Hi, we want to sell a palm-sized camera quadcopter for people who film themselves on walks and holidays. It's steered from a phone, follows that phone by GPS, shoots 1080p video and notices a wall about 20 cm away on any of its four sides. Plan on 20,000 a year. It has to live in a coat-pocket case, 145 x 145 mm and 65 mm high inside. Propellers may come off for that, but by hand and without a tool. Aim for 140 g ready to fly, and never go over 180 g, because it will fly close to faces.

I want 12 minutes in the air on a charge. Our cell supplier and our repair desk are set up for 7.4 V packs, so stay with that, and budget 30 W on average in flight. It charges from an ordinary micro-USB phone lead (plug 6.85 x 1.8 mm) and records on a microSD card (15 x 11 x 1 mm) that the user can take out. Dry weather only, up to 35 °C. It will get dropped, so it should survive 1 m onto a wooden floor. The repair desk must be able to change the battery without opening up the electronics.

We're a small maker of moulded consumer electronics. Our toolmaker won't go beyond two side slides in a mould, and final assembly is done by hand with screwdrivers, so don't make people turn the thing over and over. Factory cost should stay under 75 dollars, tooling included over the first two years. Can you work out a design?

# The design

**What the pocket and the 12 minutes ask for**

The parts add up to about 156 g by estimate, so I size for that and not for the 140 g aim. Each rotor then carries 0.156 x 9.81 / 4 = 0.38 N in hover. Twelve minutes at 30 W take 6.0 Wh. A 1 m drop brings 0.156 x 9.81 x 1 = 1.5 J. These three figures and the 145 mm case set the layout.

**1. Large propellers that pull off**

Propellers that stay on in the case, whichever way they stop, could be 67 mm across at most, with 10 mm between neighbours: 2 x 67 + 10 = 144 mm. Ideal hover power rises as the diameter falls, here by 90/67 = 1.34. The four shafts need about 15 W with 90 mm propellers, so small ones add some 5 W. Then 35 W x 0.2 h = 7.0 Wh, which nearly empties a 7.4 Wh pack. I choose 90 mm and let them pull off.

The motors stand at ±52 mm, 104 mm apart, which leaves about 14 mm between the discs. Diagonal partners turn the same way, so the torques balance and yaw needs no further part.

The open blades can cut a face or an eye, so each propeller needs a guard that comes off by hand. Together with the other changes named below, they may add 180 - 156 = 24 g at most, and hover power, flight time and room in the case must be worked out again with them.

**2. Fixed arms**

Folding arms would need four hinges, with motor wires bending through each. The fixed frame measures 2 x (52 + 12.2) = 128.4 mm across its motor pods and already fits the case, so hinges would only add cost and mass.

**3. The upper shell is the frame**

A separate cross of 2 mm FR4, 10 mm wide along both 147 mm diagonals, would weigh about 11 g, and we would still need shells. So the upper shell carries motors, boards and sensors directly.

Full thrust of 0.85 N acts 29.5 mm outside the inner arm screw and gives 25 N mm there. The upper half of the arm alone, a channel 10.6 x 5.6 mm with 1.2 mm walls, has a section modulus near 17 mm³. That makes about 1.5 MPa, neglecting its rounded edges, against some 50 MPa for cool PC/ABS. Flight is easy on the shell; drops and heat are not, so it is PC/ABS. Where the motors stand I expect up to 76 °C on a 35 °C day. At 180 g the losses in the windings rise by (180/156)² = 1.33, which makes 35 + 41 x 1.33 = 90 °C. Under load ABS softens from about 80 °C, PC/ABS from about 100 °C.

**4. A seam through the sensors**

Each flank has an emitter and a receiver, and one also has the power button: nine round openings on four sides. Closed holes would need slides on all four sides, against a limit of two. With the seam at z 33, half of every opening lies in each shell. Only the card slot and the USB port need slides in the upper mould, and only the camera hole in the lower.

**5. Rotor drive**

| | Needed at one rotor | Available |
|---|---|---|
| Hover | about 3.6 mN m at 10,200 rpm | 5 mN m rated |
| Full throttle | 8 mN m at 14,700 rpm, 0.85 N | 8 mN m peak; (7.4 - 2.9 x 0.9) x 3,100 = 14,800 rpm, before losses in pack, wires and driver |

- The motor is a bought 1304 outrunner, 3,100 rpm/V, with direct drive and no reducer. Total thrust is at best 3.4 N against 1.53 N of weight, a ratio of 2.2, and falls as the pack's voltage sags. There is no torque to spare at the top, so full throttle is for bursts.
- Two 2 x 5 x 2.5 mm bearings sit 5.7 mm apart, centre to centre. Four M1.6 screws on a 9 mm circle hold the base; peak torque loads each with 8 / (4 x 4.5) = 0.44 N.
- The propeller's bore has a flat for the torque and three crush ribs on a 1.9 mm circle, which grip the 2 mm shaft over 2.1 mm. Pulling it off takes 8 to 41 N by estimate when new, against 0.85 N of lift; creep of the warm nylon and wear of the ribs will lower that.

**6. Battery low, radio high**

The pack is 32 x 52 x 14.5 mm, 7.4 V and 1,000 mAh. It lies lowest, in a tray in the belly cover, with 0.6 mm of play a side. Above its insulating sheet 2.3 mm stay free to the flat plugs, so the cells can swell. A foam pad, squeezed from 6 to 4.2 mm, holds it down.

Two 54 mm boards lie above it, 6 mm apart. The lower one flies: processor, sensors and four motor drivers. The upper one films and has both user ports. The GPS patch sits under the top cover, where only plastic lies between it and the sky. The camera looks forward below the front emitter.

**7. Processes at 20,000 a year**

The cost aim rules out printed or milled shells at this volume, so they are moulded. It also decides how pieces are shared.

- Upper shell: moulded PC/ABS, about 1.4 g heavier than in ABS, which the 156 g include.
- Lower shell, top cover, belly cover, button and camera holder: moulded ABS. Like the upper shell they have 1.2 mm main walls, and draft on ribs and bosses.
- Feet: translucent polycarbonate, one mould for all four, hollow so that the lamps above shine into them.
- Propellers: PA6. One mould for each hand, run in orange for the front and grey for the rear, makes all four kinds.
- Circuit boards: FR4, placed and reflowed. One symmetric infrared board serves all four sides either way up.
- Shield can: stamped nickel silver, 0.2 mm thick. Its lid presses a silicone pad onto the image processor and spreads the heat.
- Camera window, foams, sheet and pad: cut on steel-rule dies.
- Bought: motors, battery, GPS, camera module, antenna, infrared emitters and receivers, switch, chips, connectors, spacers and 34 screws.

**8. Wires that stay with the upper shell**

Three motor wires and two lamp wires run through each arm. Slots 0.76 mm wide grip the 0.8 mm wires beside the screw bosses. All flat plugs press straight toward their board. The lower shell carries no wire and, once the battery is out, lifts off free. The camera uses a flat cable, and the antenna a thin coaxial lead. The battery plug looks out of the hatch.

**Assembly, with the upper shell on its back**

1. Stand the motors upside down in a fixture, lay the shell over them and drive 16 screws into their bases. Screw in the lamp boards and press in the wires.
2. Tape in the antenna, lead its plug out through the lid opening, and slide the infrared boards into their slotted ribs.
3. On the bench, join both boards, the camera and its holder.
4. Lower this stack onto two pins and drive four screws.
5. Tip the shell up and press in the antenna plug through the lid opening. Lay it back, press in the motor, lamp and sensor plugs, and lay in the button.
6. Fit the lower shell, with feet and window already bonded, and drive eight screws.
7. Plug in the battery beside the hatch, lay it in and screw on the belly cover.
8. Turn over. Plug in the GPS, tape on the top cover and push on the propellers.

For a battery change the repair desk removes two screws and one plug.

**Check against the brief**

| Target | Verdict |
|---|---|
| Case 145 x 145 x 65 mm | Missed as yet: the craft fits with propellers and guards off, 128.4 x 128.4 x 56 mm, but room for the guards is still to be found |
| 140 g aim | Missed: about 156 g by estimate, without guards. Question to the buyer: may it be heavier, within the 180 g limit? |
| 180 g limit | Open: the same estimate leaves 24 g for the guards and the other changes; weigh the first samples |
| Flight close to faces | Missed as yet: the blades are open, and guards that come off by hand are still to be worked out |
| 12 minutes | To be tested; 6.0 of 7.4 Wh leaves little for wind or an aged pack. At 180 g hover power rises by up to (180/156)^1.5 = 1.24, and 6.0 x 1.24 = 7.4 Wh would empty the pack. With a tenth kept in reserve, 6.7 Wh carry 156 x (6.7/6.0)^(2/3) = 168 g, so if the changes add more than 12 g, the pack must grow too, within the 180 g |
| 7.4 V | Met: two cells of 3.7 V in series |
| 30 W average | Missed as yet: 4.1 A x 7.4 V = 30 W leave nothing for the guards' weight, and at 180 g it could reach 30 x 1.24 = 37 W. Lighter parts or a more efficient drive must make up for it |
| 1080p video | Camera and processor are both rated 1080p30; whether they keep it up at 35 °C must be worked out with the cooling |
| Phone control and GPS following | Hardware provided; to be tested |
| Walls at 20 cm | To be tested with the guards on, as they may reflect the infrared light; they must leave its path free |
| microSD card | Met: the 11 x 1 mm card passes the 13.6 x 1.6 mm slot, and a fingernail's push releases it |
| micro-USB lead | To be tested with common leads: the plug passes the 9 x 3.2 mm opening, but its thicker grip doesn't, and the socket's mouth lies 1.3 mm behind the outer face; if a lead doesn't seat, the socket must move outward |
| Dry weather only | Met: ports, motor pods and belly slots can stay unsealed |
| Propellers off by hand | To be tested; 41 N is a firm pull. The grip left after many removals and hot flights must be measured too, and the ribs resized if it nears the lift |
| 1 m drop | Missed as yet. The battery tray is the most doubtful piece, and upside down the craft lands on the propeller hubs, which the guards must prevent. Arms and foot bonds have still to be worked out for a landing on one foot. Stopped within 3 mm, which I assume, the pack pushes on the tray with 0.048 x 9.81 x 1 / 0.003 = 157 N, and only two screws hold it, 62 mm apart along the pack. A crushed pack can burn, so the tray and its hold must be strengthened until the pack survives the drop unharmed; that adds some weight |
| 35 °C | Missed as yet. I expect about 85 °C at the gyroscope, the usual limit for such a chip, so nothing is left in hand. A failure in flight can hit someone: the lower board needs better cooling, still to be worked out for up to 37 W. It must also keep the pack below the 60 °C usual for such cells, and the ABS camera holder below 80 °C. The upper shell should bear the 76 to 90 °C under the motors, as it is PC/ABS; to be tested |
| Battery change | Open: the shells stay closed and both boards in place, but the lower board is exposed in the open hatch. Question to the buyer: is that allowed, or must a partition cover it? |
| Few turns in assembly | Met: tipped up once for the antenna plug, turned over once |
| Two slides a mould | Met: two, one, and none in the rest |
| 20,000 a year | Served by moulding, stamping and die cutting |
| 75 dollars | Not costed: parts, labour and moulds over 40,000 pieces must be added up before release. Shared moulds, one infrared board and a phone camera serve it |

I also accept sharp inside corners in the upper shell and an unproven gate on the belly cover until the first mouldings show whether they matter.

**Open points**

The model below doesn't have these changes yet.

- Guards, cooling, battery tray, arms and foot bonds, pack size, power, propeller grip and cost hold up its release, and so does the buyer's answer on the hatch.
- The buyer's answer on weight doesn't.

design.py (build123d, millimetres) builds the pieces and their assembly, and ends with product, the parts list, where each made piece names the folder of its shop programs. Its other words: bodies: what moves as one, the first standing still; joins: how the copies of a body hold; joints: a tree, each at 0 in the pose drawn; followers: pushed along until they touch; cables: drawn only; order: each copy with the way it comes from, and how far; show: about six seconds of the product at work; yearly: how many are made in a year; spec: the ratings, loads, sizes and flows of such a product; drives: what moves each axis; balances: it walks, flies, swims or balances. Part 1 of 2:

FILE: design.py
"""Palm-sized camera quadcopter. +x is the front (orange propellers), the card slot faces -y, the USB port -x."""
import functools
import math
from collections import namedtuple

from build123d import *


# Airframe
MOTOR_XY = 52
ARM_R = MOTOR_XY * math.sqrt(2)
ARMS = {"front left": 45, "rear left": 135, "rear right": 225, "front right": 315}
SEAM = 33
WALL = 1.2
FLANK = 35.3  # half the body's width at the seam
FLANK_DRAFT = 2
ARM_HALF = 5.3
ROOT_R = 19  # where a flank turns into an arm
ARM_END = 67  # the arms end inside the pods
CREASE, ARM_ROUND = 1.4, 4.2  # the edge of the dome is crisp on the flanks and round on the arms
ROUND_FROM, ROUND_TO = 14, 38
Half = namedtuple("Half", "side apex radius arm blend")  # a spherical dome that blends into the level of the arms
UPPER = Half(1, 50, 120, 38.6, 14)
LOWER = Half(-1, 5, 76, 23.2, 18)
DRAFT, WELL_DRAFT = 0.6, 1.3  # ribs, bosses and pins; the motors' wells
RIB = 1
GUIDE_H, GUIDE_DEEP, GUIDE_PLAY, GUIDE_AT = 1.4, 1.6, 0.15, 18.5  # tabs that line the shells up

# Pods and feet
POD_R, POD_TOP_R, POD_TOP = 12.2, 10, 43
POD_SHOULDER, POD_SHOULDER_R = 28.8, 4
UPPER_BLEND, LOWER_BLEND = 2, 1.5  # where an arm runs into its pod
WELL_R = 8.9
FLOOR_TOP, FLOOR = 37, 1.2
CLIP_HOLE = 4.8
WIRE_SLOT, WIRE_SLOT_AT = (3.7, 5.2), 6.4  # the motor's plug passes it
VENT_D, VENT_AT = 1.6, 9
FOOT_H, FOOT_TOP_R, FOOT_TIP_R, FOOT_EDGE = 17.5, 5.3, 3, 0.8
SPIGOT_R, SPIGOT_H, FOOT_PLAY = 4, 3, 0.1
FOOT_BORE_R = (1.9, 2.95)
FOOT_SOCKET_R, FOOT_SOCKET_TOP = 5.2, 21.7
LIGHT_Z, LIGHT_W, LIGHT_T, LIGHT_POSTS = 29.6, 5, 0.8, 7.2  # a light board hangs under each motor
PEG_POST, PEG_D, PEG_HOLE = 2.4, 1.6, 1.7
ARM_WIRE, WIRE_GRIP, WIRE_LANE, COMB_TOP = 0.8, 0.04, 2.7, 36  # 28 AWG, pressed into combs beside the bosses

# Screws and bosses
SCREW_D, PILOT, SCREW_HOLE, HEAD_HOLE = 1.7, 1.35, 2, 3.6
BOSS_D, BOSS_END, TUBE_D = 3.8, SEAM - 0.8, 5.6
SCREW_SEAT = BOSS_END - WALL
SHELL_SCREWS_R, SHELL_SCREW_L = (44, 56.5), 6
BOARD_SCREW_XY, BOARD_SCREW_L = 23.5, 13
MOTOR_SCREW_D, MOTOR_SCREW_L, MOTOR_PCD = 1.6, 3, 9

# Openings in the flanks
SENSOR_SIDES = {0: 1, 90: -1, 180: -1, 270: 1}  # flank: the way its receiver lies
EMITTER_D, EMITTER_HOLE, RECEIVER_HOLE, RECEIVER_AT = 5, 5.8, 3.8, 11
CARD_X, CARD_Z, CARD_SLOT = -11.8, 36, (13.6, 1.6)  # microSD, 15 x 11 x 1
USB_Y, USB_Z, USB_PORT = -9, 40.7, (9, 3.2)  # micro-USB B plug, 6.85 x 1.8
BUTTON_X, BUTTON_D, BUTTON_PLAY, BUTTON_PROUD = -9, 5, 0.2, 0.2  # in the gap between two rotors
FLANGE_D, FLANGE_T, FLANGE_FACE = 8, 1.2, 33.95  # the button's flange
BUTTON_IDLE, BUTTON_TRAVEL, SWITCH_TRAVEL = 0.15, 0.7, 0.6  # ribs stop the button before the switch bottoms
CAMERA_Z, CAMERA_HOLE, WINDOW_D, WINDOW_T, WINDOW_X = 23, 5, 8, 0.5, 34.3

# Covers
COVER, COVER_CORNER, COVER_T, COVER_EDGE = 49, 9.5, 1.2, 0.5
OPENING, OPENING_CORNER = 43, 6.5
HATCH, HATCH_CORNER, LEDGE = (49, 56), 4, 1.4
COVER_PLAY = 0.15
BELLY = [side + 2 * LEDGE - COVER_PLAY for side in HATCH]
TRAY_Z, TRAY_TOP, TRAY_PLAY, TRAY_EDGE = 9, 14.2, 0.6, 1.4  # the battery's flat tray
EARS = [(-10, -30.8), (3, 30.8)]
EAR_D, EAR_BOTTOM, EAR_TOP = 6.4, 11.3, 13.9
BELLY_VENT, BELLY_VENT_AT, BELLY_VENT_PITCH = (1.2, 11), (21, 6.5), 2.4

# Propellers: radius, then across and height of the leading and of the trailing edge, and depth in the middle
PROP_Z, HUB_D, HUB_H, HUB_EDGE = 50.3, 5.6, 5.7, 0.8
PROP_BORE, PROP_GUIDE, PROP_LAND = 1.9, 2.04, 2.1  # between the ribs, below and beside them, and their length
PROP_RIBS, PROP_RIB_W = 3, 0.3  # crush ribs take up the bore's scatter and the nylon's swelling
BLADE = [(1.5, 1.7, 4.5, -1.6, 1.3, 1.8), (5, 2.5, 4.9, -2.6, 1.3, 1.6), (10, 3.5, 5.2, -3.9, 1.0, 1.3),
         (16, 4.8, 5.3, -5.5, 0.6, 1.1), (23, 5.8, 5.3, -6.7, 0.4, 1.0), (31, 6.0, 5.2, -6.8, 0.9, 0.9),
         (38, 5.5, 5.2, -5.9, 2.0, 0.85), (46, 4.2, 5.4, -3.9, 3.8, 0.8)]
PROP_R, TIP_HALF, TIP_CORNER, BLADE_EDGE, CAMBER = 45, 3.9, 1.5, 0.45, 0.04
BLADE_ANGLE = {"front left": -29, "rear left": 38, "rear right": -48, "front right": 20}
SENSE = {"front left": 1, "rear left": -1, "rear right": 1, "front right": -1}  # 1: anticlockwise from above

# Motor 1304, heights from the pod's floor
BELL_R, BELL_FROM, BELL_TO, BELL_SPOKES = 8.5, 3, 10, 4
BELL_WINDOW, BELL_WINDOW_AT, BELL_FORK, BELL_FORK_AT = (2.6, 2.9), 5.2, (0.8, 1.5), 7.3  # half sizes, along the radius and across it
BELL_ANGLE = {"front left": 0, "rear left": 40, "rear right": 10, "front right": 35}
SHAFT_D, BEARING_D, BEARING_H = 2, 5, 2.5
SHAFT_FLAT, SHAFT_FLAT_L = 0.75, 2.8  # from the axis, and down from the tip
BASE_T, TUBE_R, TUBE_TOP = 2, 3, 8.2
STATOR_R, STATOR_FROM, STATOR_H, STAR_Z, TEETH, MAGNETS = 6.5, 3.7, 4, 2.3, 9, 12

# Boards and battery
BOARD, BOARD_CORNER, BOARD_T, BOARD_HOLE = 54, 3, 1, 2
VIDEO_Z, SPACER_H, SPACER_D, SPACER_HOLE = 37.2, 6, 4, 2.8
KNURL_D, KNURL_TEETH = 3.05, 12  # on a spacer's spigot
BOARD_PINS, PIN_D, PIN_HOLE = [(24.5, -18), (-24.5, 18)], 2, 2.2  # they locate the stack of boards
FLIGHT_Z = VIDEO_Z - SPACER_H - BOARD_T
CARD_TAB, USB_TAB, TAB_END = 14.2, 8.6, 33.3
SWITCH_TAB, SWITCH_TAB_END, SWITCH_Y = 7, 31.4, 29.2
SWITCH, PLUNGER_END = (4.5, 2.6, 3.3), 31.5
CARD_SOCKET, USB_SOCKET, SOCKET_MOUTH, CARD_L = (15, 13.8, 2), (5.6, 7.5, 2.5), 33.7, 15
SENSOR_FACE, SENSOR_FROM, SENSOR_TO, SENSOR_H = 31.1, -4, 14.6, 9.2
NEAR_RIB, FAR_RIB, SENSOR_GRIP, SENSOR_PLAY = -3.7, 14, 1.6, 0.04  # slotted ribs in both shells
CHEEK, CHEEK_W, STOP_CHEEK = 1.4, 3.2, 2.4  # what backs an infrared board, and the button
SLEEVE_T = 0.3
LEAD_PITCH, LEAD_HOLE, WIRE_HOLE = 2.54, 0.9, 0.6
POLE_PITCH, POWER_PITCH = 1.2, 2.5
SENSOR_WIRES = [(3.9 + k * POLE_PITCH, 0) for k in range(4)]
LIGHT_WIRES = [(3, -0.9), (3, 0.9)]
STACK_AT, PROCESSOR_AT, RADIO_AT, BAROMETER_AT = (0, 20), (5, -2), (-14, 7), (2, -19)
FLEX_AT, GPS_SOCKET_AT, COAX_AT = (20, 0), (13, 12.5), (-13, 17.5)
USB_PITCH = 0.65  # micro-USB B contacts
TVS_AT = (-25.2, USB_Y + USB_PITCH / 2)  # the port's surge clamp, in line with its two data contacts
CHIP, CHIP_H, PAD_T = 9, 0.9, 1
CAN, CAN_H, CAN_T, CAN_BEND, CAN_FLAP, CAN_GAP = 17, 1.95, 0.2, 0.2, 14, 4
HEAT_PAD = CAN - 2 * (CAN_T + CAN_BEND)
CAN_HOLE, CAN_HOLES = 1.5, [(x, y) for x in (-6, 6) for y in (-6, 6)]
SHEET_T, BATTERY_PAD, BATTERY_PAD_T = 0.5, (26, 34), 6  # the pad is squeezed by 30%
CUSHION, CUSHION_T, CUSHION_SQUEEZE = (29, 49), 1, 0.2
BAROMETER_FOAM, BAROMETER_HOLE, PAD_CORNER = 8, 4, 1.5
BATTERY = (32, 52, 14.5)  # 2.3 is free above it for the cells to swell
SHEET = BATTERY[:2]  # guards the cells from the sockets above them
BATTERY_Z = TRAY_Z + WALL + CUSHION_T - CUSHION_SQUEEZE
GPS_TOP, GPS_PATCH, GPS_BOARD = 49, 18, 20
CAMERA_SIDE, CAMERA_BACK, CAMERA_L, CAMERA_PLAY, FLEX_W = 8.5, 26.8, 6, 0.2, 6
HOLDER_FOOT, HOLDER_PEGS = 6, [(23, -3.7), (23, 3.7)]
ANTENNA, ANTENNA_AT = (15, 3.6, 0.2), (5.2, 40.2)

# Sockets; every plug is pressed straight in toward the board. Width, depth, height, height of the plug's head, and how far out their middle lies
Socket = namedtuple("Socket", "wide deep high head out")
MOTOR_SOCKET = Socket(5.4, 4.6, 1, 0.9, 23.5)
SIGNAL_SOCKET = Socket(6.6, 4.6, 1, 0.9, 23.5)  # four poles
PAIR_SOCKET = Socket(4.2, 4.6, 1, 0.9, 23.5)  # two poles
POWER_SOCKET = Socket(16, 4.6, 5, 4.5, 20.3)  # it looks out of the hatch
SOCKET_WALL, PLUG_LIP, PLUG_TIGHT = 0.3, 1, 0.04
MOTOR_SOCKET_AT, LIGHT_SOCKET_AT, SENSOR_SOCKET_AT, POWER_SOCKET_AT = 17, -17.3, 9.5, 4.2

UP = (Align.CENTER, Align.CENTER, Align.MIN)
DOWN = (Align.CENTER, Align.CENTER, Align.MAX)
BOARD_SCREWS = [(x * BOARD_SCREW_XY, y * BOARD_SCREW_XY) for x in (1, -1) for y in (1, -1)]
PODS = [Rot(0, 0, a) * Pos(ARM_R, 0) for a in ARMS.values()]  # x points out along the arm
SHELL_SCREWS = [Rot(0, 0, a) * Pos(r, 0) for a in ARMS.values() for r in SHELL_SCREWS_R]
LIGHT_SCREWS, LIGHT_PEGS = ([pod * Pos(0, y) for pod in PODS] for y in (-LIGHT_POSTS, LIGHT_POSTS))

GUIDES = [*(Rot(0, 0, a) * Pos(FLANK - WALL, y) for a in SENSOR_SIDES for y in (GUIDE_AT, -GUIDE_AT)),
          *(pod * Rot(0, 0, a) * Pos(POD_R - WALL, 0) for pod in PODS for a in (70, -70))]  # on the inner wall, x toward it


def tan(degrees):
    return math.tan(math.radians(degrees))


# Basic forms


def turned(*points):
    """The outline (r, z) revolved about Z."""
    with BuildPart() as part:
        with BuildSketch(Plane.XZ):
            Polygon(*points, align=None)
        revolve(axis=Axis.Z)
    return part.part


def post(d, tip, root, draft=DRAFT):
    """A drafted boss or pin: d across at the height of its tip, wider toward its root."""
    return turned((0, tip), (d / 2, tip), (d / 2 + abs(root - tip) * tan(draft), root), (0, root))


def prism(x, y, tip, root, corner=0, draft=DRAFT):
    """A drafted rib or block: x by y at the height of its tip, wider toward its root."""
    with BuildPart() as part:
        for z, grow in ((tip, 0), (root, abs(root - tip) * tan(draft))):
            with BuildSketch(Plane.XY.offset(z)):
                if corner:
                    RectangleRounded(x + 2 * grow, y + 2 * grow, corner + grow)
                else:
                    Rectangle(x + 2 * grow, y + 2 * grow)
        loft(ruled=True)
    return part.part


def crown(half, r, inset=0):
    """Height of a half's dome at radius r, inset under its skin."""
    radius, blend, drop = half.radius - inset, half.blend + inset, abs(half.apex - half.arm)
    slope = math.acos(1 - drop / (radius + blend))
    if r <= radius * math.sin(slope):
        fall = radius - math.sqrt(radius**2 - r**2)
    else:
        fall = drop - blend + math.sqrt(blend**2 - max((radius + blend) * math.sin(slope) - r, 0) ** 2)
    return half.apex - half.side * (inset + fall)


def flank(along, inset=0):
    """Half the width at the seam, at this place along a flank, and how much a slanting wall is stretched there."""
    radius = ROOT_R + inset
    past = max(abs(along) - (FLANK - ARM_HALF * math.sqrt(2) - ROOT_R * tan(22.5)), 0)
    bend = min(past, radius / math.sqrt(2))
    rise = math.sqrt(radius**2 - bend**2)
    return FLANK - inset + radius - rise + past - bend, radius / rise


@functools.cache
def dome(half, inset=0, past=0):
    """A half's dome as a disc that runs out at the level of the arms, down to the seam or past it."""
    radius, blend = half.radius - inset, half.blend + inset
    slope = math.acos(1 - abs(half.apex - half.arm) / (radius + blend))
    r1, r2, base = radius * math.sin(slope), (radius + blend) * math.sin(slope), SEAM - half.side * past
    top, a, b, c, d, end = ((r, crown(half, r, inset)) for r in (0, r1 / 2, r1, (r1 + r2) / 2, r2, ARM_END))
    with BuildPart() as part:
        with BuildSketch(Plane.XZ):
            with BuildLine():
                ThreePointArc(top, a, b)
                ThreePointArc(b, c, d)
                Polyline(d, end, (ARM_END, base), (0, base), top)
            make_face()
        revolve(axis=Axis.Z)
    return part.part


def ball(half, inset=0):
    """The whole sphere that a dome is the cap of."""
    return Pos(0, 0, half.apex - half.side * half.radius) * Rot(90, 0, 0) * Solid.make_sphere(half.radius - inset)


def scoop(half, inset):
    """What is cut from the dome between two arms: a drafted flank with its rounded edge."""
    side = half.side
    with BuildPart() as part:
        for x in (2.5 * k for k in range(-20, 21)):
            y, stretch = flank(x, inset)
            wall = lambda z: (y - tan(FLANK_DRAFT) * stretch * side * (z - SEAM), z)
            t = min(max((abs(x) - ROUND_FROM) / (ROUND_TO - ROUND_FROM), 0), 1)
            t = t * t * (3 - 2 * t)
            size = CREASE + t * (ARM_ROUND - CREASE) - 0.55 * inset
            edge = wall(crown(half, math.hypot(x, wall(crown(half, math.hypot(x, y), inset))[0]), inset))
            inward = edge[0] - (1.5 - t / 2) * size * stretch
            roof = (inward, crown(half, math.hypot(x, inward), inset) + 0.12 * side)
            foot, knee = wall(SEAM - 3 * side), wall(edge[1] - side * size * (1 + t / 5))
            with BuildSketch(Plane.YZ.offset(x)):
                with BuildLine():
                    Line(foot, knee)
                    Bezier(knee, edge, roof)
                    Polyline(roof, (inward, SEAM + 32 * side), (75, SEAM + 32 * side), (75, foot[1]), foot)
                make_face()
        loft()
    return part.part


def hull(half, inset=0):
    """Body and arms of one half; with an inset, the room in them, which reaches 2 past the seam."""
    cut = scoop(half, inset)
    with BuildPart() as part:
        add(dome(half, inset, 2 if inset else 0))
        with PolarLocations(0, 4):
            add(cut, mode=Mode.SUBTRACT)
    return part.part


def seam_notches():
    """The round openings that lie half in each shell: emitters, receivers and the power button."""
    holes = [(90, -BUTTON_X, BUTTON_D + 2 * BUTTON_PLAY)]
    for angle, way in SENSOR_SIDES.items():
        holes += [(angle, 0, EMITTER_HOLE), (angle, way * RECEIVER_AT, RECEIVER_HOLE)]
    return [Rot(0, 0, angle) * Pos(FLANK - 0.5, at, SEAM) * Rot(0, 90, 0) * Solid.make_cylinder(d / 2, 3, Plane.XY.offset(-1.5))
            for angle, at, d in holes]


def slotted_rib(half, cheek, spread, slot, reach, grip):
    """A rib behind a flank (+x). Its slot (from, to) ends reach from the seam, is grip deep and has a lead-in;
    the cheek behind it spreads to one side, toward y = spread.."""
    (back, front), end = slot, SEAM + half.side * reach
    tip, knee = end - half.side * grip, end - half.side * 0.6 * grip
    with BuildPart() as part:
        with Locations(((back - cheek + FLANK) / 2, 0)):
            add(prism(FLANK - back + cheek, WALL, tip, half.apex))
        if spread:
            with Locations((back - cheek / 2 - 0.02, spread / 2)):
                add(prism(cheek - 0.04, abs(spread), tip, half.apex))
        with BuildSketch(Plane.XZ):
            Polygon((back, end), (front, end), (front + 0.02, knee), (front + 0.4, tip - half.side * 0.1),
                    (back - 0.4, tip - half.side * 0.1), (back - 0.02, knee), align=None)
        extrude(amount=2 * CHEEK_W, both=True, mode=Mode.SUBTRACT)
    return part.part


def flank_ribs(half):
    """Each infrared board stands in two slots of either shell, and the button's flange in one, whose cheek is its stop.
    Below the front emitter the camera holder takes a rib's place."""
    slot, ribs = (SENSOR_FACE - BOARD_T - SENSOR_PLAY / 2, SENSOR_FACE + SENSOR_PLAY / 2), []
    for angle, way in SENSOR_SIDES.items():
        for at, spread in ((NEAR_RIB, CHEEK_W - WALL / 2), (FAR_RIB, 0)):
            if (half, angle, at) != (LOWER, 0, NEAR_RIB):
                ribs.append(Rot(0, 0, angle) * Pos(0, way * at) * slotted_rib(half, CHEEK, way * spread, slot, SENSOR_H / 2 + SENSOR_PLAY, SENSOR_GRIP))
    stop = slotted_rib(half, STOP_CHEEK, 0, (FLANGE_FACE - FLANGE_T - BUTTON_TRAVEL, FLANK), FLANGE_D / 2 + BUTTON_PLAY, 1.25)
    return [*ribs, Rot(0, 0, 90) * Pos(0, -BUTTON_X) * stop]


# Upper shell


@functools.cache
def upper_form():
    """The outside of the upper shell, with the wells that the motors stand in."""
    pod = turned((0, SEAM), (POD_R, SEAM), (POD_TOP_R, POD_TOP), (0, POD_TOP))
    well = post(2 * WELL_R, FLOOR_TOP, POD_TOP + 1, WELL_DRAFT)
    with BuildPart() as part:
        add(hull(UPPER))
        with Locations(*PODS):
            add(pod)
        fillet([e for e in part.edges(Select.NEW) if e.center().Z > SEAM + 0.01], UPPER_BLEND)
        with Locations(*PODS):
            add(well, mode=Mode.SUBTRACT)
    return part.part


def wire_comb():
    """A rib across an arm, through a screw boss, with a slot on either side that grips the wires."""
    half, tip = (ARM_WIRE - WIRE_GRIP) / 2, SEAM + 0.1
    with BuildPart() as part:
        add(prism(RIB, 2 * ARM_HALF + 4, tip, UPPER.apex))
        with BuildSketch(Plane.YZ), GridLocations(2 * WIRE_LANE, 0, 2, 1):
            Polygon((-half + 0.03, COMB_TOP), (-half, tip + 0.3), (-half - 0.3, tip - 0.1), (half + 0.3, tip - 0.1), (half, tip + 0.3), (half - 0.03, COMB_TOP), align=None)
        extrude(amount=RIB, both=True, mode=Mode.SUBTRACT)
    return part.part


def peg(shoulder, tip):
    """A pin that passes a board, with a cone to lead it in."""
    lead = math.copysign(0.3, shoulder - tip)
    return turned((0, tip), (PEG_D / 2 - 0.3, tip), (PEG_D / 2, tip + lead), (PEG_D / 2 + 0.02, shoulder), (0, shoulder))


@functools.cache
def upper_room():
    """All that is hollow in the upper shell, seen from below."""
    under = FLOOR_TOP - FLOOR
    lean = (POD_R - POD_TOP_R) / (POD_TOP - SEAM)
    pod = turned((0, SEAM - 5), (POD_R - WALL + 5 * lean, SEAM - 5), (POD_R - WALL - (under - SEAM) * lean, under), (0, under))
    board_top, light_top = VIDEO_Z + BOARD_T, LIGHT_Z + LIGHT_T
    pin = turned((0, VIDEO_Z - 1), (PIN_D / 2 - 0.5, VIDEO_Z - 1), (PIN_D / 2, VIDEO_Z), (PIN_D / 2 + (UPPER.apex - VIDEO_Z) * tan(DRAFT), UPPER.apex), (0, UPPER.apex))
    with BuildPart() as part:
        add(hull(UPPER, WALL))
        with Locations(*PODS):
            add(post(2 * (WELL_R + WALL), under - 0.5, POD_TOP), mode=Mode.SUBTRACT)
            add(pod)
        add(prism(OPENING, OPENING, UPPER.apex + 1, SEAM + 7, OPENING_CORNER, draft=1))
        # holes in the pod floors: shaft clip, wires, motor screws
        with Locations(*PODS):
            add(post(CLIP_HOLE, FLOOR_TOP + 0.5, under - 0.5))
            with Locations((-WIRE_SLOT_AT, 0)):
                add(prism(*WIRE_SLOT, FLOOR_TOP + 0.5, under - 0.5, 1.2))
            with PolarLocations(MOTOR_PCD / 2, 4, 45):
                add(post(MOTOR_SCREW_D + 0.2, FLOOR_TOP + 0.5, under - 0.5))
        # a boss and a peg for each light board
        with Locations(*LIGHT_SCREWS):
            add(post(BOSS_D, light_top, FLOOR_TOP), mode=Mode.SUBTRACT)
            add(post(PILOT, LIGHT_Z + SHELL_SCREW_L + 0.5, light_top - 1))
        with Locations(*LIGHT_PEGS):
            add([post(PEG_POST, light_top, FLOOR_TOP), peg(light_top, LIGHT_Z - 0.5)], mode=Mode.SUBTRACT)
        add(flank_ribs(UPPER), mode=Mode.SUBTRACT)
        # bosses for the shell screws and the boards
        with Locations(*SHELL_SCREWS):
            add(wire_comb(), mode=Mode.SUBTRACT)
            add(post(BOSS_D, BOSS_END, UPPER.apex), mode=Mode.SUBTRACT)
            add(post(PILOT, SCREW_SEAT + SHELL_SCREW_L + 0.5, BOSS_END - 1))
        with PolarLocations(SHELL_SCREWS_R[0], 4, 45):  # the tall ones are cored up to the wall
            add(post(PILOT - 0.3, crown(UPPER, SHELL_SCREWS_R[0], WALL) - 0.2, SEAM))
        with Locations(*BOARD_SCREWS):
            add(post(BOSS_D, board_top, UPPER.apex), mode=Mode.SUBTRACT)
            add(post(PILOT, FLIGHT_Z + BOARD_SCREW_L + 0.8, board_top - 1))
        with Locations(*BOARD_PINS):
            add(pin, mode=Mode.SUBTRACT)
        add(seam_notches())
    return part.part


def port(size, corner):
    """An opening through a flank (+x) that widens outward."""
    return Plane.YZ.location * prism(*size, FLANK - 3, FLANK + 3, corner, draft=1)


def card_slot():
    return Rot(0, 0, -90) * Pos(0, CARD_X, CARD_Z) * port(CARD_SLOT, 0.3)


def usb_port():
    return Rot(0, 0, 180) * Pos(0, -USB_Y, USB_Z) * port(USB_PORT, 0.9)


def boss_ends():
    """Stock for the bosses and pegs that stand past the seam."""
    return [*(place * post(BOSS_D + 1, BOSS_END - 0.5, SEAM + 0.5) for place in SHELL_SCREWS),
            *(place * post(BOSS_D + 1, LIGHT_Z - 1, SEAM + 0.5) for place in (*LIGHT_SCREWS, *LIGHT_PEGS))]


def make_upper_shell():
    with BuildPart() as part:
        add(upper_form())
        add(boss_ends())
        add(upper_room(), mode=Mode.SUBTRACT)
        add([card_slot(), usb_port()], mode=Mode.SUBTRACT)
    return part.part


# Lower shell


def lower_pod(inset=0):
    """A pod's lower half: a cone from the foot, a round shoulder, and a drafted band up to the seam."""
    band = POD_R - inset - (SEAM - POD_SHOULDER) * tan(FLANK_DRAFT)
    slope = (POD_R - FOOT_TOP_R) / (POD_SHOULDER - FOOT_H)
    top, bottom = SEAM + (2 if inset else 0), FOOT_H + inset
    with BuildPart() as part:
        with BuildSketch(Plane.XZ) as outline:
            Polygon((0, bottom), (FOOT_TOP_R + 0.1 + inset * (slope - math.hypot(1, slope)), bottom), (band, POD_SHOULDER + inset / 4),
                    (POD_R - inset + (top - SEAM) * tan(FLANK_DRAFT), top), (0, top), align=None)
            fillet([v for v in outline.vertices() if bottom < v.Y < top], POD_SHOULDER_R - inset)
        revolve(axis=Axis.Z)
    return part.part


def hatch(grow, tip, root):
    return prism(HATCH[0] + 2 * grow, HATCH[1] + 2 * grow, tip, root, HATCH_CORNER + grow, draft=1)


@functools.cache
def lower_form():
    """The outside of the lower shell, with the seat of the belly cover and the wells of the screws."""
    with BuildPart() as seat:
        add(hatch(LEDGE, EAR_TOP + 5, 0))
        add(ball(LOWER, WALL), mode=Mode.SUBTRACT)
        with Locations(*EARS):
            add(post(EAR_D + 2 * COVER_PLAY, EAR_TOP, 0))
    with BuildPart() as part:
        add(hull(LOWER))
        with Locations(*PODS):
            add(lower_pod())
        fillet([e for e in part.edges(Select.NEW) if e.center().Z < SEAM - 0.01], LOWER_BLEND)
        add(seat.part, mode=Mode.SUBTRACT)
        with Locations(*SHELL_SCREWS):
            add(post(HEAD_HOLE, SCREW_SEAT, 0), mode=Mode.SUBTRACT)
        with Locations(*PODS):
            add(post(2 * (SPIGOT_R + FOOT_PLAY) - 2 * SPIGOT_H * tan(DRAFT), FOOT_H + SPIGOT_H, FOOT_H - 1), mode=Mode.SUBTRACT)
        with Locations(*EARS):
            add(post(PILOT, EAR_TOP + SHELL_SCREW_L - 0.4, EAR_TOP - 1), mode=Mode.SUBTRACT)
    return part.part


def guide_tabs():
    """The tips of the wall's ribs, which stand past the seam and lead the upper shell on."""
    with BuildPart() as tab:
        for z, back, side in ((SEAM, GUIDE_PLAY, 0), (SEAM + GUIDE_H, 0.5, 0.02)):
            with BuildSketch(Plane.XY.offset(z)), Locations((-back, 0)):
                Rectangle(GUIDE_DEEP - back - side, RIB - 2 * side, align=(Align.MAX, Align.CENTER))
        loft()
    return [place * tab.part for place in GUIDES]


def window_pad():
    """The wall is thicker behind the recess of the camera's window."""
    return Pos(WINDOW_X + 1, 0) * prism(2 + 2 * WALL, WINDOW_D + 2, CAMERA_Z + WINDOW_D / 2 + 1, LOWER.apex)


@functools.cache
def lower_room():
    """All that is hollow in the lower shell, seen from above."""
    with BuildPart() as ledge:
        add(hatch(LEDGE + WALL, EAR_TOP + 6, 0))
        add(ball(LOWER, 2 * WALL), mode=Mode.SUBTRACT)
    tube = turned((0, FOOT_H), (FOOT_SOCKET_R + 0.1, FOOT_H), (FOOT_SOCKET_R, FOOT_SOCKET_TOP), (0, FOOT_SOCKET_TOP))
    with BuildPart() as part:
        add(hull(LOWER, WALL))
        with Locations(*PODS):
            add(lower_pod(WALL))
            add(tube, mode=Mode.SUBTRACT)
            add(post(2 * SPIGOT_R - 0.6, FOOT_H + SPIGOT_H - 0.5, FOOT_SOCKET_TOP + 1))
            with Locations((VENT_AT, 0)):
                add(post(VENT_D, FOOT_H + 2, POD_SHOULDER))
        add(ledge.part, mode=Mode.SUBTRACT)
        with Locations(*EARS):
            add(post(EAR_D + 2 * WALL, EAR_TOP + WALL + 0.2, 0), mode=Mode.SUBTRACT)
            add(post(BOSS_D, EAR_TOP + SHELL_SCREW_L + 0.8, EAR_TOP), mode=Mode.SUBTRACT)
        for x, y in EARS:  # a rib ties each boss to the wall
            with Locations((x, y + math.copysign(2.5, y))):
                add(prism(RIB, 3, EAR_TOP + SHELL_SCREW_L, EAR_TOP), mode=Mode.SUBTRACT)
        add(hatch(0, 0, EAR_TOP + 4))
        add([window_pad(), *flank_ribs(LOWER)], mode=Mode.SUBTRACT)
        with Locations(*GUIDES):
            add(prism(2 * GUIDE_DEEP, RIB, SEAM, LOWER.apex), mode=Mode.SUBTRACT)
        with Locations(*SHELL_SCREWS):
            add(post(TUBE_D, BOSS_END, LOWER.apex), mode=Mode.SUBTRACT)
            add(post(SCREW_HOLE, SCREW_SEAT - 0.5, SEAM + 1))
        add(seam_notches())
    return part.part


def camera_port():
    """The camera's hole, with the recess of its window."""
    r = WINDOW_D / 2 + 0.2
    return Pos(0, 0, CAMERA_Z) * Rot(0, 90, 0) * turned((0, FLANK - 2.6), (CAMERA_HOLE / 2, FLANK - 2.6), (CAMERA_HOLE / 2 + 0.05, WINDOW_X),
                                                        (r, WINDOW_X), (r + 0.1, FLANK + 3), (0, FLANK + 3))


def make_lower_shell():
    with BuildPart() as part:
        add(lower_form())
        add(lower_room(), mode=Mode.SUBTRACT)
        add(guide_tabs())
        add(camera_port(), mode=Mode.SUBTRACT)
    return part.part


# Covers, feet, button


def make_top_cover():
    with BuildPart() as inside:  # lip, and the seat of the GPS receiver
        rim = OPENING - 0.2
        add(prism(rim, rim, UPPER.apex - 4.2, UPPER.apex + 2, OPENING_CORNER))
        add(prism(rim - 2 * RIB, rim - 2 * RIB, UPPER.apex + 3, UPPER.apex - 5, OPENING_CORNER - RIB), mode=Mode.SUBTRACT)
        add(post(GPS_PATCH - 3, GPS_TOP, UPPER.apex + 2))
        add(post(GPS_PATCH - 3 - 2 * RIB, UPPER.apex + 3, GPS_TOP - 1), mode=Mode.SUBTRACT)
        with PolarLocations(GPS_PATCH / 2 + 0.15 + RIB / 2, 4):
            add(prism(RIB, 6, GPS_TOP - 1.4, UPPER.apex + 2))
        add(ball(UPPER, -COVER_T / 2), mode=Mode.INTERSECT)
    with BuildPart() as part:
        add(prism(COVER, COVER, SEAM + 5, UPPER.apex + 5, COVER_CORNER, draft=0))
        add(ball(UPPER, -COVER_T), mode=Mode.INTERSECT)
        fillet(part.faces().filter_by(GeomType.SPHERE).edges(), COVER_EDGE)
        add(ball(UPPER), mode=Mode.SUBTRACT)
        add(inside.part)
    return part.part


def belly_holes():
    """Air slots and screw holes of the belly cover."""
    x, y = BELLY_VENT_AT
    slots = [Pos(side * x + k * BELLY_VENT_PITCH / 2, end * y) * prism(*BELLY_VENT, TRAY_Z - 1, TRAY_Z + 3, 0.5) for side in (1, -1) for k in (1, -1) for end in (1, -1)]
    return slots + [Pos(*ear) * post(SCREW_HOLE, EAR_TOP - 2, EAR_TOP + 1) for ear in EARS]


def belly_wells():
    return [Pos(*ear) * post(HEAD_HOLE, EAR_TOP - WALL, 0) for ear in EARS]


def tray(inset=0):
    """The battery's tray from outside, or inset under its skin."""
    grow = TRAY_PLAY + WALL - inset
    with BuildPart() as part:
        add(prism(BATTERY[0] + 2 * grow, BATTERY[1] + 2 * grow, TRAY_Z + inset, TRAY_TOP + 1, TRAY_EDGE + WALL - inset + 0.3, draft=1))
        fillet(part.faces().sort_by(Axis.Z)[0].edges(), TRAY_EDGE + WALL - inset)
    return part.part


def belly(inset=0):
    """The lower dome, cut off flat at the tray's floor."""
    with BuildPart() as part:
        add(ball(LOWER, inset))
        split(bisect_by=Plane.XY.offset(TRAY_Z + inset))
    return part.part


def make_belly_cover():
    grow = TRAY_PLAY + WALL
    with BuildPart() as rim:
        add(prism(BATTERY[0] + 2 * grow, BATTERY[1] + 2 * grow, TRAY_TOP, TRAY_Z, TRAY_EDGE + WALL + 0.3, draft=1))
        add(belly(WALL / 2), mode=Mode.INTERSECT)
    with BuildPart() as part:
        add(prism(*BELLY, 0, SEAM - 5, HATCH_CORNER + LEDGE, draft=0))
        add(belly(), mode=Mode.INTERSECT)
        add(tray())
        add(belly(WALL), mode=Mode.SUBTRACT)
        add(rim.part)
        add(tray(WALL), mode=Mode.SUBTRACT)
        with Locations(*EARS):
            add(turned((0, EAR_BOTTOM), (EAR_D / 2 - 0.6, EAR_BOTTOM), (EAR_D / 2, EAR_BOTTOM + 0.8), (EAR_D / 2, EAR_TOP), (0, EAR_TOP)))
        add(belly_wells() + belly_holes(), mode=Mode.SUBTRACT)
    return part.part


def foot_bore():
    return turned((0, 1.4), (FOOT_BORE_R[0], 1.4), (FOOT_BORE_R[1], FOOT_H - 4), (FOOT_BORE_R[1] + 0.08, FOOT_H + SPIGOT_H + 1), (0, FOOT_H + SPIGOT_H + 1))


def make_foot():
    top, spigot = FOOT_H + SPIGOT_H - 0.2, SPIGOT_R - SPIGOT_H * tan(DRAFT)
    with BuildPart() as part:
        with BuildSketch(Plane.XZ) as outline:
            Polygon((0, 0), (FOOT_TIP_R, 0), (FOOT_TOP_R, FOOT_H), (SPIGOT_R, FOOT_H), (spigot, top - 0.4), (spigot - 0.3, top), (0, top), align=None)
            fillet(outline.vertices().group_by(Axis.Y)[0].sort_by(Axis.X)[-1], FOOT_EDGE)
        revolve(axis=Axis.Z)
        add(foot_bore(), mode=Mode.SUBTRACT)
    return part.part


def make_power_button():
    """Flange on z = 0, cap upward, stem toward the switch."""
    cap, stem, r = FLANK + BUTTON_PROUD - FLANGE_FACE, PLUNGER_END + BUTTON_IDLE - FLANGE_FACE, BUTTON_D / 2
    return turned((0, stem), (1.15, stem), (1.2, -FLANGE_T), (FLANGE_D / 2 - 0.02, -FLANGE_T), (FLANGE_D / 2, 0), (r, 0), (r - 0.03, cap - 0.3), (r - 0.33, cap), (0, cap))


def make_camera_holder():
    """It hangs under the flight board (z = 0) on two pegs, with the camera's back on x = 0. Two fingers stop the camera above, let its cable
    pass between them, and prop the front infrared board against the flight board's edge.."""
    top, side = CAMERA_Z + CAMERA_SIDE / 2 - FLIGHT_Z, CAMERA_SIDE / 2 + CAMERA_PLAY
    bottom, edge, reach = top - CAMERA_SIDE, BOARD / 2 + 0.1 - CAMERA_BACK, SENSOR_FACE - BOARD_T - 0.1 - CAMERA_BACK
    gap = FLEX_W / 2 + 0.3
    with BuildPart() as part:
        with Locations((-(HOLDER_FOOT + WALL) / 2, 0)):
            add(prism(HOLDER_FOOT - WALL + 0.4, 2 * side + RIB, -WALL, 0))
        with Locations((-WALL / 2 - 0.1, 0)):
            add(prism(WALL, 2 * side + RIB, bottom, 0))
        with Locations((0, side + RIB / 2), (0, -side - RIB / 2)):
            add(prism(2 * reach - 0.4, RIB, bottom, 0))
        with Locations((reach / 2 - 0.2, 0)), GridLocations(0, gap + side + RIB / 2, 1, 2):
            add(prism(reach + 0.4, side + RIB / 2 - gap, top, 0))
        with Locations(((edge + reach) / 2, 0)), GridLocations(0, gap + side + RIB / 2, 1, 2):
            add(prism(reach - edge, side + RIB / 2 - gap, BOARD_T, 0))
        with Locations(*[(x - CAMERA_BACK, y) for x, y in HOLDER_PEGS]):
            add(peg(0, BOARD_T + 0.4))
    return part.part


def make_camera_window():
    with BuildPart() as part:
        Cylinder(WINDOW_D / 2, WINDOW_T, align=UP)
    return part.part


# Propellers


def blade_section(row):
    """Leading edge, middle of the camber line and trailing edge of a row of BLADE, as (across, height)."""
    _, lead, lead_z, trail, trail_z, _ = row
    return (-lead, lead_z), (-(lead + trail) / 2, (lead_z + trail_z) / 2 + CAMBER * (lead - trail)), (-trail, trail_z)


def propeller_bore():
    """It slides over the shaft up to the land, where ribs grip and a flat takes the torque."""
    land, flat = HUB_H - PROP_LAND, SHAFT_FLAT + (PROP_GUIDE - SHAFT_D) / 2
    with BuildPart() as rib:
        with BuildSketch(Plane.XZ):
            Polygon((PROP_GUIDE / 2 + 0.1, land - 0.6), (PROP_GUIDE / 2 + 0.1, HUB_H), (PROP_BORE / 2, HUB_H), (PROP_BORE / 2, land), align=None)
        extrude(amount=PROP_RIB_W / 2, both=True)
    with BuildPart() as part:
        add(turned((0, 0), (PROP_GUIDE / 2 + 0.3, 0), (PROP_GUIDE / 2, 0.4), (PROP_GUIDE / 2, HUB_H), (0, HUB_H)))
        with BuildSketch(Plane.XZ):
            Polygon((flat + 0.4, land - 0.6), (flat + 0.4, HUB_H), (flat, HUB_H), (flat, land), align=None)
        extrude(amount=SHAFT_D, both=True, mode=Mode.SUBTRACT)
        with PolarLocations(0, PROP_RIBS, 180 / PROP_RIBS):
            add(rib.part, mode=Mode.SUBTRACT)
    return part.part


def make_propeller_cw():
    """Two blades on a hub that stands on z = 0; it turns clockwise, seen from above."""
    with BuildPart() as blade:
        for row in BLADE:
            with BuildSketch(Plane.YZ.offset(row[0])):
                with BuildLine():
                    back, face = ([(y, z + way * deep / 2) for (y, z), deep in zip(blade_section(row), (BLADE_EDGE, row[5], BLADE_EDGE))] for way in (1, -1))
                    ThreePointArc(*back)
                    Line(back[2], face[2])
                    ThreePointArc(*face[::-1])
                    Line(face[0], back[0])
                make_face()
        loft()
        with BuildSketch() as plan:  # squares the tip off and rounds its corners
            Polygon((0, -PROP_R), (PROP_R, -TIP_HALF), (PROP_R, TIP_HALF), (0, PROP_R), align=None)
            fillet(plan.vertices().group_by(Axis.X)[-1], TIP_CORNER)
        extrude(amount=2 * HUB_H, both=True, mode=Mode.INTERSECT)
    with BuildPart() as part:
        Cylinder(HUB_D / 2, HUB_H, align=UP)
        fillet(part.edges().sort_by(Axis.Z)[-1], HUB_EDGE)
        with PolarLocations(0, 2):
            add(blade.part)
        add(propeller_bore(), mode=Mode.SUBTRACT)
    return part.part


def make_propeller_ccw():
    with BuildPart() as part:
        add(make_propeller_cw())
        mirror(about=Plane.XZ, mode=Mode.REPLACE)
    return part.part


# The motor's parts


def make_motor_base():
    with BuildPart() as part:
        with BuildSketch():
            for angle in (45, -45):
                SlotCenterToCenter(MOTOR_PCD, 3.4, rotation=angle)
            Circle(TUBE_R + 0.6)
            with PolarLocations(MOTOR_PCD / 2, 4, 45):
                Circle(MOTOR_SCREW_D / 2, mode=Mode.SUBTRACT)
        extrude(amount=BASE_T)
        Cylinder(TUBE_R, TUBE_TOP, align=UP)
        add(turned((0, 0), (BEARING_D / 2, 0), (BEARING_D / 2, BEARING_H), (2.1, BEARING_H), (2.1, TUBE_TOP - BEARING_H),
                   (BEARING_D / 2, TUBE_TOP - BEARING_H), (BEARING_D / 2, TUBE_TOP), (0, TUBE_TOP)), mode=Mode.SUBTRACT)
    return part.part


def make_motor_stator():
    with BuildPart() as part:
        with BuildSketch(Plane.XY.offset(STATOR_FROM)):
            Circle(STATOR_R)
            Circle(STATOR_R - 0.6, mode=Mode.SUBTRACT)
            with PolarLocations(STATOR_R, TEETH, 180 / TEETH):
                Rectangle(2, 0.9, mode=Mode.SUBTRACT)
            with PolarLocations((STATOR_R + TUBE_R) / 2, TEETH):
                Rectangle(STATOR_R - TUBE_R - 0.4, 1.1)
            Circle(TUBE_R + 0.6)
            Circle(TUBE_R, mode=Mode.SUBTRACT)
        extrude(amount=STATOR_H)
    return part.part


def make_motor_winding():
    """A coil on each tooth, joined by the ring of their star point."""
    with BuildPart() as coil:
        with BuildSketch(Plane.YZ.offset(TUBE_R + 0.75)):
            with Locations((0, STATOR_FROM + STATOR_H / 2)):
                RectangleRounded(2.6, STATOR_H + 2.2, 1.2)
                Rectangle(1.1, STATOR_H, mode=Mode.SUBTRACT)
        extrude(amount=1.95)
    with BuildPart() as part:
        add(turned((4.3, STAR_Z), (5.5, STAR_Z), (5.5, STAR_Z + 0.6), (4.3, STAR_Z + 0.6)))
        with PolarLocations(0, TEETH):
            add(coil.part)
    return part.part


def make_motor_bearing():
    return turned((SHAFT_D / 2, 0), (BEARING_D / 2, 0), (BEARING_D / 2, BEARING_H), (SHAFT_D / 2, BEARING_H))


def make_motor_bell():
    top, ring = PROP_Z - FLOOR_TOP, BELL_R - 0.5
    with BuildPart() as part:
        add(turned((ring, BELL_FROM), (BELL_R, BELL_FROM), (BELL_R, BELL_TO - 1.4), (BELL_R - 0.2, BELL_TO - 1.3), (BELL_R - 0.2, BELL_TO - 0.3),
                   (BELL_R - 0.7, BELL_TO + 0.3), (3, BELL_TO + 1), (2.2, BELL_TO + 1.6), (2.2, top), (SHAFT_D / 2, top), (SHAFT_D / 2, TUBE_TOP + 0.05),
                   (1.5, TUBE_TOP + 0.05), (2.2, BELL_TO), (ring - 0.5, BELL_TO - 0.6), (ring, BELL_TO - 1.2)))
        with BuildSketch(Plane.XY.offset(BELL_TO - 1.4)):  # large windows between spokes that fork at the rim
            with PolarLocations(BELL_WINDOW_AT, BELL_SPOKES):
                Ellipse(*BELL_WINDOW)
            with PolarLocations(BELL_FORK_AT, BELL_SPOKES, 180 / BELL_SPOKES):
                Ellipse(*BELL_FORK)
        extrude(amount=3.4, mode=Mode.SUBTRACT)
    return part.part


def make_motor_magnets():
    """Twelve magnets on their spacer ring."""
    with BuildPart() as part:
        with BuildSketch(Plane.XY.offset(STATOR_FROM - 0.2)):
            Circle(BELL_R - 0.5)
            Circle(STATOR_R + 0.25, mode=Mode.SUBTRACT)
            with PolarLocations(STATOR_R + 0.25, MAGNETS):
                Rectangle(2, 0.8, mode=Mode.SUBTRACT)
        extrude(amount=STATOR_H + 0.4)
    return part.part


def make_motor_shaft():
    """Grooved for the clip, with a flat at its tip for the propeller."""
    r, top = SHAFT_D / 2, PROP_Z + HUB_H - FLOOR_TOP
    with BuildPart() as part:
        add(turned((0, -1.2), (r, -1.2), (r, -0.7), (0.75, -0.7), (0.75, -0.25), (r, -0.25), (r, top - 0.3), (r - 0.3, top), (0, top)))
        with Locations((SHAFT_FLAT, 0, top)):
            Box(r, SHAFT_D, SHAFT_FLAT_L, align=(Align.MIN, Align.CENTER, Align.MAX), mode=Mode.SUBTRACT)
    return part.part


def make_motor_washer():
    return turned((SHAFT_D / 2, -0.25), (1.6, -0.25), (1.6, -0.05), (SHAFT_D / 2, -0.05))


def make_motor_clip():
    """E-clip DIN 6799 1.5."""
    with BuildPart() as part:
        with BuildSketch(Plane.XY.offset(-0.65)):
            Circle(2)
            Circle(0.75, mode=Mode.SUBTRACT)
            Polygon((0, -0.55), (2.5, -0.9), (2.5, 0.9), (0, 0.55), align=None, mode=Mode.SUBTRACT)
        extrude(amount=0.4)
    return part.part


# Boards, bare


def main_board(screw_hole, pins, pin_hole, *tabs):
    """The square that both main boards share, with holes for screws and pins, and tabs (flank, place along it, width, reach)."""
    with BuildPart() as part:
        with BuildSketch() as outline:
            RectangleRounded(BOARD, BOARD, BOARD_CORNER)
            for angle, at, wide, reach in tabs:
                with Locations(Rot(0, 0, angle) * Pos(reach / 2, at)):
                    Rectangle(reach, wide)
            fillet([v for v in outline.vertices() if min(abs(v.X), abs(v.Y)) < BOARD / 2 - BOARD_CORNER - 1], 1)
            with Locations(*BOARD_SCREWS):
                Circle(screw_hole / 2, mode=Mode.SUBTRACT)
            with Locations(*pins):
                Circle(pin_hole / 2, mode=Mode.SUBTRACT)
        extrude(amount=BOARD_T)
    return part.part


def make_flight_board():
    return main_board(BOARD_HOLE, HOLDER_PEGS, PEG_HOLE, (90, -BUTTON_X, SWITCH_TAB, SWITCH_TAB_END))


def make_video_board():
    return main_board(SPACER_HOLE, BOARD_PINS, PIN_HOLE, (270, CARD_X, CARD_TAB, TAB_END), (180, -USB_Y, USB_TAB, TAB_END))


def make_infrared_board():
    with BuildPart() as part:
        with BuildSketch():
            with Locations(((SENSOR_FROM + SENSOR_TO) / 2, 0)):
                RectangleRounded(SENSOR_TO - SENSOR_FROM, SENSOR_H, 0.5)
            with GridLocations(0, LEAD_PITCH, 1, 2):
                Circle(LEAD_HOLE / 2, mode=Mode.SUBTRACT)
            with Locations(*SENSOR_WIRES):
                Circle(WIRE_HOLE / 2, mode=Mode.SUBTRACT)
        extrude(amount=BOARD_T)
    return part.part


def make_light_board():
    with BuildPart() as part:
        with BuildSketch():
            SlotCenterToCenter(2 * LIGHT_POSTS, LIGHT_W)
            with Locations((-LIGHT_POSTS, 0)):
                Circle(BOARD_HOLE / 2, mode=Mode.SUBTRACT)
            with Locations((LIGHT_POSTS, 0)):
                Circle(PEG_HOLE / 2, mode=Mode.SUBTRACT)
            with Locations(*LIGHT_WIRES):
                Circle(WIRE_HOLE / 2, mode=Mode.SUBTRACT)
        extrude(amount=LIGHT_T)
    return part.part


# Pads and sheets


def pad(x, y, thick):
    with BuildPart() as part:
        with BuildSketch():
            RectangleRounded(x, y, PAD_CORNER)
        extrude(amount=thick)
    return part.part


def make_heat_pad():
    """It fills the can between the flaps; the lid squeezes it onto the processor."""
    return pad(HEAT_PAD, HEAT_PAD, PAD_T)


def make_shield_can():
    """A lid with four flaps that stand on z = 0; those across x are split for the strip's carrier."""
    flat, outer = CAN / 2 - CAN_T - CAN_BEND, CAN_T + CAN_BEND
    with BuildPart() as flap:
        with BuildSketch(Plane.XZ):
            with Locations((flat, CAN_H - outer)):
                Circle(outer)
                Circle(CAN_BEND, mode=Mode.SUBTRACT)
                Rectangle(1, 1, align=Align.MIN, mode=Mode.INTERSECT)
            with Locations((CAN / 2 - CAN_T, 0)):
                Rectangle(CAN_T, CAN_H - outer, align=Align.MIN)
        extrude(amount=CAN_FLAP / 2, both=True)
    with BuildPart() as part:
        with Locations((0, 0, CAN_H)):
            Box(2 * flat, 2 * flat, CAN_T, align=DOWN)
        with PolarLocations(0, 4):
            add(flap.part)
        with GridLocations(2 * flat + 2, 0, 2, 1):
            Box(2, CAN_GAP, 2 * CAN_H + 1, mode=Mode.SUBTRACT)
        with Locations(*CAN_HOLES):
            Cylinder(CAN_HOLE / 2, 2 * CAN_H + 1, mode=Mode.SUBTRACT)
    return part.part


def make_insulating_sheet():
    return pad(*SHEET, SHEET_T)


def make_battery_pad():
    return pad(*BATTERY_PAD, BATTERY_PAD_T)


def make_battery_cushion():
    return pad(*CUSHION, CUSHION_T)

def make_barometer_foam():
    """A collar round the barometer, from board to board: it keeps the rotors' draught off."""
    with BuildPart() as part:
        add(pad(BAROMETER_FOAM, BAROMETER_FOAM, SPACER_H))
        Cylinder(BAROMETER_HOLE / 2, SPACER_H, align=UP, mode=Mode.SUBTRACT)
    return part.part




def block(x, y, z):
    with BuildPart() as part:
        Box(x, y, z, align=UP)
    return part.part


def make_infrared_emitter():
    """A T-1 3/4 lamp, its leads clipped behind the board."""
    r, high = EMITTER_D / 2, 8.6
    with BuildPart() as part:
        with BuildSketch(Plane.XZ):
            with BuildLine():
                Polyline((0, high), (0, 0), (r + 0.4, 0), (r + 0.4, 1), (r, 1), (r, high - r))
                RadiusArc((r, high - r), (0, high), -r)
            make_face()
        revolve(axis=Axis.Z)
        with GridLocations(0, LEAD_PITCH, 1, 2):
            Box(0.5, 0.5, BOARD_T + 0.7, align=DOWN)
    return part.part


def make_emitter_sleeve():
    """The dark ring round an emitter: it fills the opening, and keeps stray light from the receiver."""
    r, top = (EMITTER_D - PLUG_TIGHT) / 2, FLANK - SENSOR_FACE
    flange, skin = r + 0.4, r + SLEEVE_T
    return turned((flange, 0), (flange + SLEEVE_T, 0), (flange + SLEEVE_T, 1.2), (skin, 1.6), (skin, top), (r, top), (r, 1), (flange, 1))


def make_infrared_receiver():
    with BuildPart() as part:
        Box(5, 4, 2.5, align=UP)
        Box(3.4, 6.8, 0.3, align=UP)
        with Locations((0, 0, 2.4)):
            Sphere(1.6)
    return part.part


def plug_nose(kind, tight=0, lead=0):
    """The part of a plug that lies in its socket; one cut corner keys it."""
    x, y = kind.deep / 2 - 2 * SOCKET_WALL, (kind.wide + tight) / 2 - 2 * SOCKET_WALL
    with BuildPart() as part:
        with BuildSketch(Plane.XY.offset(SOCKET_WALL)):
            Polygon((-x, -y), (x, -y), (x, y), (0.8 - x, y), (-x, y - 0.8), align=None)
        extrude(amount=kind.high - SOCKET_WALL)
        if lead:
            chamfer(part.faces().sort_by(Axis.Z)[0].edges(), lead)
    return part.part


def socket(kind):
    with BuildPart() as part:
        Box(kind.deep, kind.wide, kind.high, align=UP)
        add(plug_nose(kind), mode=Mode.SUBTRACT)
    return part.part


def plug(kind, lip=PLUG_LIP):
    """A flat plug is lifted by the lip that its wires leave from; the battery's is gripped by its tall head."""
    with BuildPart() as part:
        add(plug_nose(kind, PLUG_TIGHT, 0.2))
        with Locations((lip / 2, 0, kind.high)):
            Box(kind.deep + lip, kind.wide - 2 * SOCKET_WALL, kind.head, align=UP)
    return part.part


def make_card_socket():
    """Drawn latched: the card's end is then flush with the flank, and a fingernail pushes it 1 further to release it."""
    deep, wide, high = CARD_SOCKET
    latched = CARD_L - (FLANK - SOCKET_MOUTH)
    with BuildPart() as part:
        Box(deep, wide, high, align=UP)
        with Locations((deep - latched, 0, VIDEO_Z - CARD_Z)):
            Box(deep, 11.3, 1.1, mode=Mode.SUBTRACT)  # microSD, 11 x 1
    return part.part


def make_usb_socket():
    deep, wide, high = USB_SOCKET
    middle = USB_Z - VIDEO_Z - BOARD_T
    with BuildPart() as part:
        Box(deep - 0.6, wide, middle - 0.2, align=UP)
        with BuildSketch(Plane.YZ.offset(-deep / 2)), Locations((0, middle)):
            RectangleRounded(wide, high, 0.6)
        extrude(amount=deep)
        with BuildSketch(Plane.YZ.offset(deep / 2)), Locations((0, middle)):  # micro-USB B, 6.9 x 1.85, and its tongue
            Polygon((-2.7, -0.92), (2.7, -0.92), (3.45, -0.2), (3.45, 0.93), (-3.45, 0.93), (-3.45, -0.2), align=None)
            with Locations((0, 0.3)):
                Rectangle(5, 0.6, mode=Mode.SUBTRACT)
        extrude(amount=-3.6, mode=Mode.SUBTRACT)
    return part.part


def make_camera_socket():
    with BuildPart() as part:
        Box(5.6, 12, 2, align=UP)
        with Locations((2, 0, 1)):
            Box(3, 8.6, 0.4, mode=Mode.SUBTRACT)
    return part.part


def make_stack_socket():
    with BuildPart() as part:
        Box(8, 3, SPACER_H - 1.6, align=UP)
        with Locations((0, 0, 1)), GridLocations(1.27, 1.27, 6, 2):
            Box(0.45, 0.45, SPACER_H, align=UP, mode=Mode.SUBTRACT)
        with GridLocations(1.27, 1.27, 6, 2):
            add(prism(0.45, 0.45, SPACER_H - 2, SPACER_H - 1.5, draft=35), mode=Mode.SUBTRACT)
    return part.part


def make_stack_header():
    with BuildPart() as part:
        Box(7.6, 3.4, 1.6, align=UP)
        with GridLocations(1.27, 1.27, 6, 2):
            Box(0.4, 0.4, 4.6, align=UP)
    return part.part


def make_switch_plunger():
    """Along +y from the switch's middle, at the height of the seam."""
    with BuildPart() as part:
        with Locations((0, PLUNGER_END - SWITCH_Y, SEAM - FLIGHT_Z - BOARD_T)):
            Box(2, 1.8, 1.2, align=(Align.CENTER, Align.MAX, Align.CENTER))
    return part.part


def make_power_switch():
    with BuildPart() as part:
        Box(*SWITCH, align=UP)
        with Locations((0, PLUNGER_END - SWITCH_Y, SEAM - FLIGHT_Z - BOARD_T)):
            Box(2.1, 1.8 + SWITCH_TRAVEL, 1.3, align=(Align.CENTER, Align.MAX, Align.CENTER), mode=Mode.SUBTRACT)
    return part.part


def make_radio_module():
    with BuildPart() as part:
        Box(12.2, 13, 0.6, align=UP)
        Box(10.6, 10, 2.1, align=UP)
    return part.part


def make_antenna_socket():
    with BuildPart() as part:  # U.FL
        Box(2.6, 2.6, 0.35, align=UP)
        Cylinder(1, 1.25, align=UP)
    return part.part


def make_antenna_plug():
    with BuildPart() as part:
        with Locations((0, 0, 0.35)):
            Cylinder(1.35, 1.7, align=UP)
            Cylinder(1 - PLUG_TIGHT / 2, 0.9, align=UP, mode=Mode.SUBTRACT)
        with Locations((0, 2, 1.5)):
            Box(1.1, 2, 1.1)
    return part.part


def make_gps_receiver():
    """Board and shield can; they hang under the patch, whose top is z = 0."""
    with BuildPart() as part:
        with Locations((0, 0, -2)):
            Box(GPS_BOARD, GPS_BOARD, 0.8, align=DOWN)
            Box(16, 16, 2.8, align=DOWN)
    return part.part


def make_gps_patch():
    with BuildPart() as part:
        with BuildSketch():
            RectangleRounded(GPS_PATCH, GPS_PATCH, 2)
        extrude(amount=-2)
    return part.part


def make_camera():
    with BuildPart() as part:
        Box(CAMERA_SIDE, CAMERA_SIDE, CAMERA_L - 1.8, align=UP)
        add(turned((0, 1), (3.2, 1), (3.2, CAMERA_L), (2, CAMERA_L), (1.2, CAMERA_L - 0.5), (0, CAMERA_L - 0.3)))
    return part.part


def make_battery():
    with BuildPart() as part:
        Box(*BATTERY, align=UP)
        fillet(part.edges(), 1.5)
    return part.part


def make_spacer():
    """Its spigot is pressed into the video board, where a straight knurl takes up the hole's scatter."""
    bore, spigot, top = BOARD_HOLE / 2, (SPACER_HOLE + PLUG_TIGHT) / 2, SPACER_H + BOARD_T
    with BuildPart() as part:
        add(turned((bore + 0.3, 0), (SPACER_D / 2, 0), (SPACER_D / 2, SPACER_H), (spigot, SPACER_H), (spigot, top - 0.3), (spigot - 0.15, top), (bore, top), (bore, 0.3)))
        with BuildSketch(Plane.XY.offset(SPACER_H)), PolarLocations(0, KNURL_TEETH):
            Polygon((spigot - 0.05, -0.15), (KNURL_D / 2, 0), (spigot - 0.05, 0.15), align=None)
        extrude(amount=BOARD_T - 0.3)
    return part.part


def pan_screw(d, length, tip):
    """Pan head with a cross recess; the shank points down from z = 0 and ends in a cone of height tip."""
    with BuildPart() as part:
        add(turned((0, -length), (max(d / 2 - tip, 0.15), -length), (d / 2, tip - length), (d / 2, 0), (1.6, 0), (1.6, 0.7), (1.1, 1.3), (0, 1.3)))
        with Locations((0, 0, 0.6)):
            Box(1.7, 0.4, 1, align=UP, mode=Mode.SUBTRACT)
            Box(0.4, 1.7, 1, align=UP, mode=Mode.SUBTRACT)
    return part.part


# Where things lie

FLIP = Rot(180, 0, 0)
ON_FLIGHT, ON_VIDEO = FLIGHT_Z + BOARD_T, VIDEO_Z + BOARD_T
EDGES = [a - 45 for a in ARMS.values()]  # the board edge that each arm's motor plugs into; its light takes the next
MOTORS = [pod * Pos(0, 0, FLOOR_TOP) for pod in PODS]
SENSORS = [Rot(0, 0, a) * Plane((SENSOR_FACE - BOARD_T, 0, SEAM), (0, way, 0), (1, 0, 0)).location for a, way in SENSOR_SIDES.items()]
# sockets under the flight board: (kind, edge, place along it)
MOTOR_PORTS = [(MOTOR_SOCKET, a, MOTOR_SOCKET_AT) for a in EDGES]
LIGHT_PORTS = [(PAIR_SOCKET, a + 90, LIGHT_SOCKET_AT) for a in EDGES]
SENSOR_PORTS = [(SIGNAL_SOCKET, a, way * SENSOR_SOCKET_AT) for a, way in SENSOR_SIDES.items()]
POWER_PORT = (POWER_SOCKET, 180, POWER_SOCKET_AT)


def under_flight_board(kind, edge, at):
    return Rot(0, 0, edge) * Pos(kind.out, at, FLIGHT_Z) * FLIP
